Garages, boat yards and vehicle owners often have to renew a starter cable or its corroded end where no crimping press or soldering gear is at hand. They need a battery post terminal clamp for the positive pole that joins a stripped copper cable to the tapered post with ordinary hand tools. It must come off the post for a battery change without disturbing the cable, and go back on afterwards. One tool must be enough at the post, because the other hand is holding the cable.

It lives beside a lead-acid battery, in acid mist, damp and engine vibration, with pole grease renewed at service. Polarity must be readable on the clamp itself. It is a cheap product, sold on price, but a loose joint stops the vehicle.

The maker is a general producer of vehicle electrical fittings, with casting, pressing, forging, moulding, machining and wire-working shops within reach, and the usual platers, heat treaters and fastener suppliers.

| Target or limit | Value |
|---|---|
| Yearly volume | 300,000 |
| Post, EN 50342-2 positive | 19.2 to 19.5 mm at the foot, taper 1 in 9 on diameter, 17 mm high |
| Conductor | flexible copper, 10 to 70 mm² |
| Current at 12 or 24 V DC | 150 A steady, 600 A for 10 s |
| Pull along the cable | 450 N without slipping |
| Effort at the post | at most 50 N on a 150 mm spanner |
| Size with any cable clamped | within 60 x 40 x 28 mm |
| Mass without cable | at most 105 g |
| Battery lid | no contact with a flat lid level with the post's foot |

---

## Two joints, worked separately

The clamp makes two joints that are undone at different times. The post joint opens at every battery change, the cable joint almost never. Each gets its own fasteners.

The post is a 1 in 9 cone, so a matching bore finds its own height and then needs only a little squeeze. The cable is harder. At 85% packing, 10 mm² of copper fills 11.8 mm² and 70 mm² fills 82 mm². One channel has to close on the first and open for the second.

## Which side the slit goes

A split ring with a cross bolt grips the post with the fewest pieces. The slit could sit between ring and cable, but then the cable pad hangs on one jaw and one side of the ring carries nearly all the current. I put the slit opposite the pad. Both halves then share the current, and the bolt is clear of the cable.

For the cable, a single set screw in a tunnel is cheapest. A tunnel wide enough for 70 mm², about 11.5 mm, lets the strands of a 10 mm² cable escape on either side of a 6 mm screw tip. A loose saddle pulled down by two screws presses the whole bundle, so I take that.

## Why brass, and why forged

The saddle screws set the strength needed. At 3 N m an M6 screw pulls about 3/(0.22 x 0.006) = 2.3 kN. Strands about 8 mm wide put the lever at 9.25 - 2 = 7.25 mm, so pad and saddle each see 16.7 N m.

- **Cast lead alloy** suits the post, but yields at about 20 MPa. It would need 835 mm³ of section modulus, a plate about 20 mm thick. Two such plates break both the height and the mass limit.
- **Pressed brass strip**, 2.5 mm thick, carries the current. Across a 12.5 mm pad it has only 13 mm³, which means nearly 1,300 MPa, and it holds two and a half turns of M6 thread.
- **Forging brass CW617N** gives thickness where it is needed. Milling the body from a block about 50 x 33 x 15 mm would start from some 200 g of brass, most of it cut away. At 300,000 a year, forging dies pay.

Body and saddle are therefore hot forged in CW617N, stress relieved, and tinned against acid.

## Ring and bore

The ring is 24 mm outside and 12 mm high. The bore is 17.3 mm at the top and 18.63 mm at the foot. On the smallest post its underside stands (19.2 - 18.63) x 9 = 5.1 mm above the post's foot, with the ring's top level with the post's. On the largest it stands 7.8 mm up, and 8.9 mm of the bore grips, above a 0.3 mm lead-in. A larger bore would sit lower and bring the screw tips nearer the lid.

The wall averages about 2.9 mm, so each half of the ring has about 35 mm².

The slit is 4.5 mm wide at half height. Closing it by 1 mm at the bore takes 1/π = 0.3 mm off the diameter. The post has to be the stop: if the jaws met, more torque would add no grip. With head and nut drawn in 0.85 mm each, about 1.5 mm of slit is left at the noses.

## One spanner at the post

An M8 bolt at 6 N m pulls about 6/(0.2 x 0.008) = 3.7 kN. Its head is a 12.5 mm square beside a shoulder forged on the ring, which stands 2.9 mm above the jaw. The flat starts 0.45 mm from the shoulder, so the head turns only a few degrees before it is held. The shoulder still catches the head with the nut up to two turns slack; beyond that the fitter pushes the head home by hand.

The jaws tilt as they close, so head and nut bear first near their ring-side edges. With the full pull about 5.5 mm off centre, the bolt sees 20 N m. That is about 640 MPa in the thread, plus 100 MPa of tension. I choose class 8.8 in 23MnB4. Together that is 740 MPa against a yield of 640 MPa, so its skin still yields in this worst case, though a soft bolt would go on bending. The bolt seats must be reshaped to bring the pull nearer the centre as the jaws close.

## A channel that closes on 10 mm² and opens for 70 mm²

Pad and saddle carry facing round grooves. If both were 1.7 mm deep throughout, about 20 mm² would stay open and a 10 mm² cable would lie loose. So a waist about 8 mm long, of 5.5 mm radius, is shallower, 1.3 mm in the pad and 0.5 mm in the saddle, and shuts to about 8 mm². The mouths keep the 1.7 mm depth.

The screws stand 18.5 mm apart, which leaves 12.5 mm between them. A 70 mm² bundle holds the saddle (82 - 8)/12.5 = 5.9 mm up. The 16 mm screws then end 0.9 mm inside the 5 mm pad, with 3.3 mm of full thread behind the tip chamfer. For loading, the saddle lifts 8 mm and the waist is 9.8 mm high.

A round keel 3 mm deep backs the pad's groove. With it the section has about 88 mm³ and sees 190 MPa; without it, about 31 mm³ and over 500 MPa. The saddle has a rib 2.2 mm high along its top instead, for about 77 mm³ and 217 MPa.

The screws have a 90° cone under the head. It centres the saddle and lets it rock on an uneven bundle. Tension is 2.3 kN on 20 mm², 114 MPa, so soft C10C is enough.

## What the processes ask of the shapes

- **Body:** drafts of 1.5° on the ring and 2° on the pad, with rounded edges. Slit and bolt seats are forged to size, with a tie left across the slit. The bore is turned to its taper. One jig serves the pad holes, their tapping and the cross hole, which removes the tie. Tumbling and tinning follow. A raised plus sign is forged on the nut-side jaw.
- **Saddle:** groove and rib forged; holes drilled and countersunk.
- **Bolt and screws:** cold headed, trimmed, thread rolled and zinc plated. The bolt is also hardened and the screws are slotted.
- **Nut:** bought, DIN 936 M8, 13 mm across flats, zinc plated.

## Putting it together

1. Gauge the tinned bore with a taper plug and lay the body in a nest.
2. Push the bolt through both jaws, a flat of its head beside the shoulder.
3. Run the nut on until it touches the jaw.
4. Lay the saddle on the pad, groove down.
5. Drive both screws finger tight.

## Checked against the brief

| Target | Verdict |
|---|---|
| 300,000 a year | Processes suit it; not costed |
| Both post limits | Met: 8.9 mm of grip or more |
| 10 to 70 mm² | Clamping met by size, thread on 70 mm² to be tested; loading 70 mm² to be tested, as its 11.5 mm bundle must be pressed oval to pass the 9.8 mm waist |
| 150 A, 600 A for 10 s | 150/70 = 2.1 A/mm² in the ring; heating to be tested. At an estimated 0.15 milliohm the loss is 3.4 W |
| 450 N pull | To be tested, as the inner strands are held only by their neighbours; 2 faces x 4.6 kN x 0.15 = 1.4 kN |
| 50 N on a 150 mm spanner | Met: 6/0.15 = 40 N |
| 60 x 40 x 28 mm | Met: about 50 x 35 x 23 mm at most |
| 105 g | Met: 91 g |
| Clear of the lid | Not shown: 5.1 - 4.6 = 0.5 mm at nominal size, before tolerances; gap to be measured |

The lid is nearest with a 10 mm² cable on the smallest post. The screw tips hang 5 mm below the ring, less about 0.4 mm of saddle lift, so 4.6 mm against 5.1 mm of room. With 16 mm² they clear the lid by about 1 mm, and with thicker cables by more. Screws of 17 mm would keep 1 mm more thread on the 70 mm² cable, but on 10 mm² they would reach about 0.5 mm past the lid's level, so I take the loss of thread. A bore 0.05 mm too wide sinks the ring 0.45 mm and uses up nearly all of the 0.5 mm left, and a screw on the long side takes more. So limits for bore and screw length must be worked out together, the gap to the lid must be measured, and the full thread tested with 70 mm²: 3.3 mm at 3 N m, and 3.3 - (8 - 5.9) = 1.2 mm at the loading lift.

Four other weak spots stay open. The saddle's 217 MPa is just past the lowest yield of its brass, about 200 MPa, so its surface may take a slight set and 3 N m is a firm limit; at 5 N m it would bend for good. The saddle's rib must be made higher before release, and the pad's keel deeper, as its 190 MPa is within a tenth of that yield. The ring springs only partly open after tightening and has to be twisted off the post; its life over repeated refits is to be tested. Nothing but friction locks the nut and screws, so vibration needs a test, and all three torques are checked at service; if they drop, a self-locking nut and thread lock on the screws must be added. Acid mist eats zinc, so the life of the greased bolt, nut and screws is also to be tested.

design.py (build123d, millimetres) builds the pieces and their assembly, and ends with product, the parts list, where each made piece names the folder of its shop programs. Its other words: bodies: what moves as one, the first standing still; joints: a tree, each at 0 in the pose drawn; after: joints that move first; holds_by: the pair that keeps a setting, or hand, or load; stops: copies that meet at the end of a range; followers: pushed along until they touch; order: each copy with the way it comes from, and how far; show: about six seconds of the product at work; stands: false if it is held, hung or bolted down; mounted: what a wall, door or bench holds; comes_out: pulls right out; part_of: the larger machine; limbs: a latch, tab or flap that bends as part of its piece; yearly: how many are made in a year; spec: the ratings, loads, sizes and flows of such a product; turn: leaves its place by turning; tools: tool points with their payload.

FILE: design.py
"""Battery post clamp, positive pole, with a screwed cable saddle for 10 to 70 mm2."""
from math import radians, tan

from build123d import *


# Both forgings
DRAFT = 2
EDGE_R = 0.5

# Ring; its bore mates with the positive battery post of EN 50342-2 (19.2 to 19.5 at the foot, taper 1 in 9, 17 high)
RING_D, RING_H, RING_DRAFT = 24, 12, 1.5
BORE_TOP_D, BORE_TAPER = 17.3, 1 / 9  # seats level with the top of the smallest post, which leaves the screws room over the lid
BORE_FOOT_D = BORE_TOP_D + RING_H * BORE_TAPER
LEAD_IN = 0.3  # at the foot of the bore
SHOULDER_X, SHOULDER_Y, SHOULDER_R, SHOULDER_ROOT_R = -7.8, -12.4, 0.7, 0.4

# Jaws, forged to size with their seats and the slit
JAWS_W, SLIT_W, JAW_ROOT_R = 19, 4.5, 1.5
JAW_T = (JAWS_W - SLIT_W) / 2
BOLT_X, BOLT_Z, BOLT_HOLE_D = -14.5, RING_H / 2, 8.5
NOSE_R, NOSE_CORNER_R = 7.8, 1.5
BEVEL_X, BEVEL_ANGLE, BEVEL_DRAFT, BEVEL_R = -20.5, 16, 5, 0.4
PLUS_L, PLUS_W, PLUS_H, PLUS_DRAFT = 3.8, 1.2, 0.3, 40

# Cable pad and saddle
PAD_X, PAD_L, PAD_W, PAD_T = 21, 32.5, 12.5, 5
NECK_W, NECK_R, ROOT_R = 14.5, 4.2, 0.8
KEEL_X, KEEL_L, KEEL_H, KEEL_R, KEEL_END = 18.5, 15, 3, 6, 55  # under the pad, backs the groove against the screws' pull
SADDLE_L, SADDLE_W, SADDLE_T = 33.5, 13.5, 5
RIB_W, RIB_H, RIB_FLANK, RIB_R, RIB_ROOT_R = 8.5, 2.2, 45, 0.8, 2
HOLLOW_R, HOLLOW_DEPTH = 3.5, 0.3
SADDLE_HOLE_D, SEAT_D = 6.6, 8  # 90 degree seat for the screw's cone
SCREW_SPACING = 18.5
SCREW_YS = (-SCREW_SPACING / 2, SCREW_SPACING / 2)

# Cable channel, for conductors of IEC 60228
GROOVE_R, MOUTH_DEPTH, LIP_R = 5.5, 1.7, 1
PAD_GROOVE, SADDLE_GROOVE = 1.3, 0.5  # depths in the waist, which shuts to 8 mm2, less than the smallest conductor
WAIST_L, FLARE_L, FLARE_R = 8.5, 1.5, 1.5

# Square-head bolt M8, class 8.8, as the closing jaws bend it, and nut DIN 936 M8; tighten to 6 N m on the post
BOLT_D, BOLT_PITCH = 8, 1.25
BOLT_L, BOLT_THREAD_L = 27, 13
SQUARE_AF, SQUARE_H, SQUARE_R = 12.5, 4, 0.5
SQUARE_FLAT_D, SQUARE_CHAMFER = 12.2, 20
UNDERHEAD_R = 0.2
NUT_AF, NUT_H, HEX_CHAMFER = 13, 5, 30

# Slotted hexagon screw M6, with a 90 degree cone under the head; tighten to 3 N m (2.3 kN)
SCREW_D, SCREW_PITCH = 6, 1
SCREW_L, SCREW_THREAD_L = 16, 12.5  # at 17 the tips would touch the battery lid with a conductor of 10 mm2
HEX_AF, HEX_H = 10, 3
SLOT_W, SLOT_DEPTH, SLOT_ANGLE = 1.8, 1.4, 18  # slots are sawn at any angle to the hexagon: one angle for both
TIP_CHAMFER = 0.8

SCREW_ANGLES = (4, 94)
SCREW_Z = PAD_T + SADDLE_T + (HEX_AF - SEAT_D) / 2
BODY_Z = SCREW_L - SCREW_Z
SADDLE_LIFT = 8  # opens 108 mm2 for a conductor of 70 mm2, which is clamped at about 6
SCREW_OPEN, SCREW_OFF = 360 * SADDLE_LIFT / SCREW_PITCH, 12 * 360
BOLT_PLAY = [-5, 5]  # degrees until the square head meets the shoulder
FLEX_X, FLEX_Y, FLEX_ANGLE = 8.5, 5.5, 3
SEAT_TRAVEL = 0.85  # of head and nut each, until 1.5 of the slit is left at the noses
NUT_TIGHT, NUT_SLACK, NUT_OFF = -360 * 2 * SEAT_TRAVEL / BOLT_PITCH, 360, 7 * 360

STANDING = (Align.CENTER, Align.CENTER, Align.MIN)


def slope(angle):
    return tan(radians(angle))


def ring_feature():
    """The ring with its jaws, and the shoulder that keeps the bolt's head from turning. It is drafted both ways from half height."""
    parting = Plane.XY.offset(BOLT_Z)
    with BuildPart() as ring:
        with BuildSketch(parting) as plan:
            with BuildLine():
                flank = TangentArc((0, -RING_D / 2), (SHOULDER_X, SHOULDER_Y), tangent=(-1, 0))
                Polyline(flank @ 1, (SHOULDER_X, 0), flank @ 0)
            make_face()
            Circle(RING_D / 2)
            Rectangle(RING_D, JAWS_W, align=(Align.MAX, Align.CENTER))
            SlotCenterPoint((-RING_D, 0), (SHOULDER_X, 0), SLIT_W, mode=Mode.SUBTRACT)
            for y, radius in ((SHOULDER_Y, SHOULDER_R), (-JAWS_W / 2, SHOULDER_ROOT_R), (JAWS_W / 2, JAW_ROOT_R)):
                fillet(plan.vertices().sort_by_distance((SHOULDER_X, y))[0], radius)
        extrude(amount=RING_H / 2, taper=RING_DRAFT)
        with BuildSketch(Plane.XZ) as side:
            with Locations((BOLT_X, BOLT_Z)):
                Circle(NOSE_R)
                Rectangle(RING_D, RING_H, mode=Mode.INTERSECT)
                Rectangle(2 * RING_D, RING_H, align=(Align.MIN, Align.CENTER))
            fillet(side.vertices().group_by(Axis.X)[0], NOSE_CORNER_R)
        extrude(amount=RING_D, both=True, mode=Mode.INTERSECT)
        mirror(about=parting)
    return ring.part


def bevel_feature():
    """What the round noses lose toward the slit."""
    with BuildPart() as bevel:
        with BuildSketch(Location((BEVEL_X, -SLIT_W / 2, BOLT_Z), (90, -BEVEL_ANGLE, 0))):
            lean = RING_H * slope(BEVEL_DRAFT)
            Polygon((0, 0), (lean, RING_H), (-RING_H, 0), (lean, -RING_H), align=None)
        extrude(amount=JAWS_W, both=True)
        split(bisect_by=Plane.XZ)
        mirror(about=Plane.XZ)
    return bevel.part


def groove_feature(depth):
    """The room of a groove along X, sunk into the plane z = 0: a shallow waist between two mouths."""
    mouth = GROOVE_R + MOUTH_DEPTH - depth
    with BuildPart() as groove:
        with BuildSketch() as section:
            Polygon((0, 0), (PAD_W, 0), (PAD_W, mouth), (WAIST_L / 2 + FLARE_L, mouth), (WAIST_L / 2, GROOVE_R), (0, GROOVE_R), align=None)
            fillet(section.vertices().filter_by_position(Axis.X, 0, PAD_W, inclusive=(False, False)), FLARE_R)
            mirror(about=Plane.YZ)
        revolve(axis=Axis.X)
    return Pos(Z=GROOVE_R - depth) * groove.part


def pad_feature():
    """The cable pad with its neck and groove."""
    with BuildPart() as pad:
        with BuildSketch(Location((PAD_X, 0, PAD_T), (180, 0, 0))):
            SlotOverall(PAD_L, PAD_W, rotation=90)
            Rectangle(PAD_X, NECK_W, align=(Align.MAX, Align.CENTER))
            offset(amount=NECK_R)  # out and back blends the neck into the round ears
            offset(amount=-NECK_R)
        extrude(amount=PAD_T, taper=DRAFT)
        with Locations((PAD_X, 0, PAD_T)):
            add(groove_feature(PAD_GROOVE), mode=Mode.SUBTRACT)
        fillet(pad.edges(Select.NEW).group_by(Axis.Z)[-1], LIP_R)
        fillet(pad.edges().group_by(Axis.Z)[-1].sort_by(Axis.Y)[0], EDGE_R)
    return pad.part


def keel_feature():
    """The round keel under pad and neck."""
    with BuildPart() as keel:
        with BuildSketch(Location((KEEL_X, 0, KEEL_R - KEEL_H))) as section:
            Trapezoid(KEEL_L + 2 * (KEEL_R - KEEL_H) / slope(KEEL_END), KEEL_R, KEEL_END, align=(Align.CENTER, Align.MIN))
            fillet(section.vertices().group_by(Axis.Y)[-1], LIP_R)
        revolve(axis=Axis((0, 0, KEEL_R - KEEL_H), (1, 0, 0)))
        split(bisect_by=Plane.XY, keep=Keep.BOTTOM)
    return keel.part


def body_form():
    """The body without its bore and holes."""
    with BuildPart() as form:
        add(ring_feature())
        add(pad_feature())
        fillet(form.edges(Select.NEW), ROOT_R)
        levels = form.edges().group_by(Axis.Z)
        fillet((levels[0] + levels[-1]).filter_by(Axis.X), EDGE_R)
        add(bevel_feature(), mode=Mode.SUBTRACT)
        fillet(form.edges(Select.NEW), BEVEL_R)
        add(keel_feature())
        fillet(form.faces().filter_by(Plane.XY).sort_by(Axis.Z)[0].inner_wires().edges(), ROOT_R)
        with BuildSketch(Plane.XY.offset(RING_H)):  # raised polarity sign
            with Locations((BOLT_X, (SLIT_W + JAW_T) / 2)):
                Rectangle(PLUS_L, PLUS_W)
                Rectangle(PLUS_W, PLUS_L)
        extrude(amount=PLUS_H, taper=PLUS_DRAFT)
    return form.part


def make_body():
    with BuildPart() as body:
        add(body_form())
        Cone(BORE_FOOT_D / 2, BORE_TOP_D / 2, RING_H, align=STANDING, mode=Mode.SUBTRACT)
        Cone(BORE_FOOT_D / 2 + LEAD_IN, BORE_FOOT_D / 2 - LEAD_IN, 2 * LEAD_IN, align=STANDING, mode=Mode.SUBTRACT)
        with Locations(Location((BOLT_X, 0, BOLT_Z), (90, 0, 0))):
            Hole(BOLT_HOLE_D / 2)
        with Locations(*[(PAD_X, y) for y in SCREW_YS]):
            Hole(SCREW_D / 2)  # tapped M6 right through
    return body.part


def saddle_form():
    """The saddle without its holes."""
    with BuildPart() as form:
        with BuildSketch(Plane.YZ) as section:
            Rectangle(2 * SADDLE_L, SADDLE_T, align=(Align.CENTER, Align.MIN))
            with Locations((0, SADDLE_T)):
                Trapezoid(RIB_W, RIB_H, RIB_FLANK, align=(Align.CENTER, Align.MIN))
            with Locations((0, SADDLE_T + RIB_H - HOLLOW_DEPTH + HOLLOW_R)):
                Circle(HOLLOW_R, mode=Mode.SUBTRACT)
            fillet(section.vertices().sort_by_distance((0, 0))[:2], RIB_ROOT_R)
            fillet(section.vertices().group_by(Axis.Y)[-1], RIB_R)
        extrude(amount=SADDLE_W, both=True)
        with BuildSketch():
            SlotOverall(SADDLE_L, SADDLE_W, rotation=90)
        extrude(amount=2 * SADDLE_T, taper=DRAFT, mode=Mode.INTERSECT)
        add(groove_feature(SADDLE_GROOVE), rotation=(180, 0, 0), mode=Mode.SUBTRACT)
        fillet(form.edges(Select.NEW).group_by(Axis.Z)[0], LIP_R)
        fillet(form.faces().filter_by(Plane.XY).edges().sort_by(Axis.Y)[:2], EDGE_R)
    return form.part


def make_saddle():
    with BuildPart() as saddle:
        add(saddle_form())
        with Locations(*[(0, y, SADDLE_T) for y in SCREW_YS]):
            CounterSinkHole(SADDLE_HOLE_D / 2, SEAT_D / 2, counter_sink_angle=90)
    return saddle.part


def make_bolt():
    with BuildPart() as bolt:
        with BuildSketch():
            RectangleRounded(SQUARE_AF, SQUARE_AF, SQUARE_R)
        extrude(amount=SQUARE_H)
        Cone(SQUARE_FLAT_D / 2 + SQUARE_H / slope(SQUARE_CHAMFER), SQUARE_FLAT_D / 2, SQUARE_H, align=STANDING, mode=Mode.INTERSECT)
        with BuildSketch():
            Circle(BOLT_D / 2)
        extrude(amount=-BOLT_L)
        chamfer(bolt.edges().sort_by(Axis.Z)[0], TIP_CHAMFER)
        fillet(bolt.edges().filter_by(GeomType.CIRCLE).sort_by_distance((0, 0, 0))[0], UNDERHEAD_R)
    return bolt.part


def make_nut():
    with BuildPart() as nut:
        with BuildSketch(Plane.XZ):
            rim = NUT_AF / 2 + NUT_H / 2 / slope(HEX_CHAMFER)
            Polygon((BOLT_D / 2, 0), (NUT_AF / 2, 0), (rim, NUT_H / 2), (NUT_AF / 2, NUT_H), (BOLT_D / 2, NUT_H), align=None)
        revolve()
        with BuildSketch():
            RegularPolygon(NUT_AF / 2, 6, major_radius=False)
        extrude(amount=NUT_H, mode=Mode.INTERSECT)
    return nut.part


def make_screw():
    with BuildPart() as screw:
        with BuildSketch(Plane.XZ):
            rim = HEX_AF / 2 + HEX_H / slope(HEX_CHAMFER)
            Polygon((0, -SCREW_L), (SCREW_D / 2, -SCREW_L), (SCREW_D / 2, (SCREW_D - HEX_AF) / 2), (HEX_AF / 2, 0), (rim, HEX_H), (0, HEX_H), align=None)
        revolve()
        chamfer(screw.edges().sort_by(Axis.Z)[0], TIP_CHAMFER)
        with BuildSketch():
            RegularPolygon(HEX_AF / 2, 6, major_radius=False, rotation=SLOT_ANGLE)
        extrude(amount=SCREW_L, both=True, mode=Mode.INTERSECT)
        with Locations((0, 0, HEX_H - SLOT_DEPTH)):
            Box(2 * HEX_AF, SLOT_W, SLOT_DEPTH, align=STANDING, mode=Mode.SUBTRACT)
    return screw.part


if __name__ == "__main__":
    screw = make_screw()
    assembly = Compound(children=[
        Location((0, 0, BODY_Z)) * make_body(),  # Body-1
        Location((PAD_X, 0, BODY_Z + PAD_T)) * make_saddle(),  # Saddle-1
        Location((BOLT_X, -JAWS_W / 2, BODY_Z + BOLT_Z), (90, 0, 0)) * make_bolt(),  # Bolt-1
        Location((BOLT_X, JAWS_W / 2, BODY_Z + BOLT_Z), (-90, 0, 0)) * make_nut(),  # Nut-1
        *[Location((PAD_X, y, BODY_Z + SCREW_Z), (0, 0, angle)) * screw for y, angle in zip(SCREW_YS, SCREW_ANGLES)],  # Screw
    ])

product = {
    "name": "Battery post terminal clamp",
    "yearly": 300000,
    "pieces": {
        "Body": {"folder": "body", "material": "brass CW617N", "finish": "tin",
                 "threads": [{"male": False, "d": SCREW_D, "pitch": SCREW_PITCH, "from": [PAD_X, y, 0], "to": [PAD_X, y, PAD_T]} for y in SCREW_YS]},
        "Saddle": {"folder": "saddle", "material": "brass CW617N", "finish": "tin"},
        "Bolt": {"folder": "bolt", "material": "bolt steel 23MnB4", "finish": "zinc steel",
                 "threads": [{"male": True, "d": BOLT_D, "pitch": BOLT_PITCH, "from": [0, 0, -BOLT_L], "to": [0, 0, BOLT_THREAD_L - BOLT_L]}]},
        "Screw": {"folder": "screw", "material": "cold-heading steel C10C", "finish": "zinc steel",
                  "threads": [{"male": True, "d": SCREW_D, "pitch": SCREW_PITCH, "from": [0, 0, -SCREW_L], "to": [0, 0, SCREW_THREAD_L - SCREW_L]}]},
        "Nut": {"bought": "hexagon nut DIN 936 M8, steel, zinc plated", "material": "steel", "finish": "zinc steel", "grams": 4,
                "threads": [{"male": False, "d": BOLT_D, "pitch": BOLT_PITCH, "from": [0, 0, 0], "to": [0, 0, NUT_H]}]},
    },
    "bodies": {"frame": ["Body-1"], "bolt": ["Bolt-1"], "nut": ["Nut-1"], "saddle": ["Saddle-1"], "near screw": ["Screw-1"], "far screw": ["Screw-2"]},
    "joints": [
        {"name": "bolt", "type": "turn-slide", "on": "frame", "moves": "bolt", "at": [BOLT_X, 0, BODY_Z + BOLT_Z], "axis": [0, 1, 0],
         "range": {"turn": BOLT_PLAY, "slide": [0, SEAT_TRAVEL]}},  # with the nut off it also pulls right out
        {"name": "nut", "type": "screw", "on": "bolt", "moves": "nut", "at": [BOLT_X, JAWS_W / 2, BODY_Z + BOLT_Z], "axis": [0, 1, 0],
         "pitch": BOLT_PITCH, "range": [NUT_TIGHT, NUT_OFF], "after": {"bolt.slide": SEAT_TRAVEL}, "comes_out": True},
        *[{"name": name, "type": "screw", "on": "frame", "moves": name, "at": [PAD_X, y, BODY_Z], "axis": [0, 0, 1],
           "pitch": SCREW_PITCH, "range": [0, SCREW_OFF], "comes_out": True} for name, y in zip(("near screw", "far screw"), SCREW_YS)],
        # A hand lifts the saddle; in use the screws clamp it on the cable, and with them out it comes off
        {"name": "saddle", "type": "slide", "on": "frame", "moves": "saddle", "at": [PAD_X, 0, BODY_Z + PAD_T], "axis": [0, 0, 1],
         "range": [0, SADDLE_LIFT], "after": {"near screw": SCREW_OPEN, "far screw": SCREW_OPEN}, "holds_by": "hand"},
    ],
    "stops": [*[{"joint": "bolt.turn", "at": end, "between": ["Bolt-1", "head jaw"]} for end in BOLT_PLAY],
              {"joint": "saddle", "at": 0, "between": ["Saddle-1", "Body-1"]},
              {"joint": "saddle", "at": SADDLE_LIFT, "between": ["Saddle-1", "Screw-1"]},
              {"joint": "near screw", "at": 0, "between": ["Screw-1", "Saddle-1"]},
              {"joint": "far screw", "at": 0, "between": ["Screw-2", "Saddle-1"]}],
    "limbs": [{"name": name, "of": "Body-1", "box": [[BOLT_X - RING_H, min(side, 0) * RING_D, -1], [FLEX_X, max(side, 0) * RING_D, RING_H + 1]],
               "at": [FLEX_X, side * FLEX_Y, BOLT_Z], "axis": [0, 0, side], "range": [0, FLEX_ANGLE]} for name, side in (("nut jaw", 1), ("head jaw", -1))],
    "followers": [{"joint": "nut jaw", "between": ["nut jaw", "Nut-1"], "toward": -1},
                  {"joint": "head jaw", "between": ["head jaw", "Bolt-1"], "toward": -1}],
    "order": [{"put": ["Body-1"]},
              {"put": ["Bolt-1"], "from": [0, -1, 0], "travel": 35},
              {"put": ["Nut-1"], "from": [0, 1, 0], "travel": 15},
              {"put": ["Saddle-1"], "from": [0, 0, 1], "travel": 20},
              {"put": ["Screw-1", "Screw-2"], "from": [0, 0, 1], "travel": 25}],
    "show": [{"move": {"near screw": SCREW_OPEN, "far screw": SCREW_OPEN, "nut": NUT_SLACK}, "seconds": 2},
             {"move": {"saddle": SADDLE_LIFT}, "seconds": 0.8},
             {"move": {"near screw": SCREW_OPEN / 3, "far screw": SCREW_OPEN / 3, "saddle": SADDLE_LIFT / 3}, "seconds": 1.7},
             {"move": {"nut": 0}, "seconds": 0.6},
             {"move": {"nut": NUT_TIGHT, "bolt.slide": SEAT_TRAVEL}, "seconds": 1.4}],
    "stands": False,
    "mounted": ["Body-1"],  # on the battery post
    "part_of": "vehicle starter battery",
    "spec": {"mates": [["Body-1", "post clamp +"]],
             "swap": {"pull": [0, 0, 1], "grip": "Body-1", "release": "nut", "live": False, "tools": True},
             # The nut with the post in the ring, a hand's full torque on each screw, and a pull on the cable
             "loads": [{"joint": "nut", "newton_metres": 6}, {"joint": "near screw", "newton_metres": 3}, {"joint": "far screw", "newton_metres": 3},
                       {"on": "Body-1", "newtons": 450, "way": [1, 0, 0], "at": [PAD_X, 0, BODY_Z + PAD_T - PAD_GROOVE]}],
             "volts": 24, "amps": 150, "hz": 0, "ka": 2, "watts_lost": 3.4, "cooling": "AN", "ip": 0, "grams": 91},
}
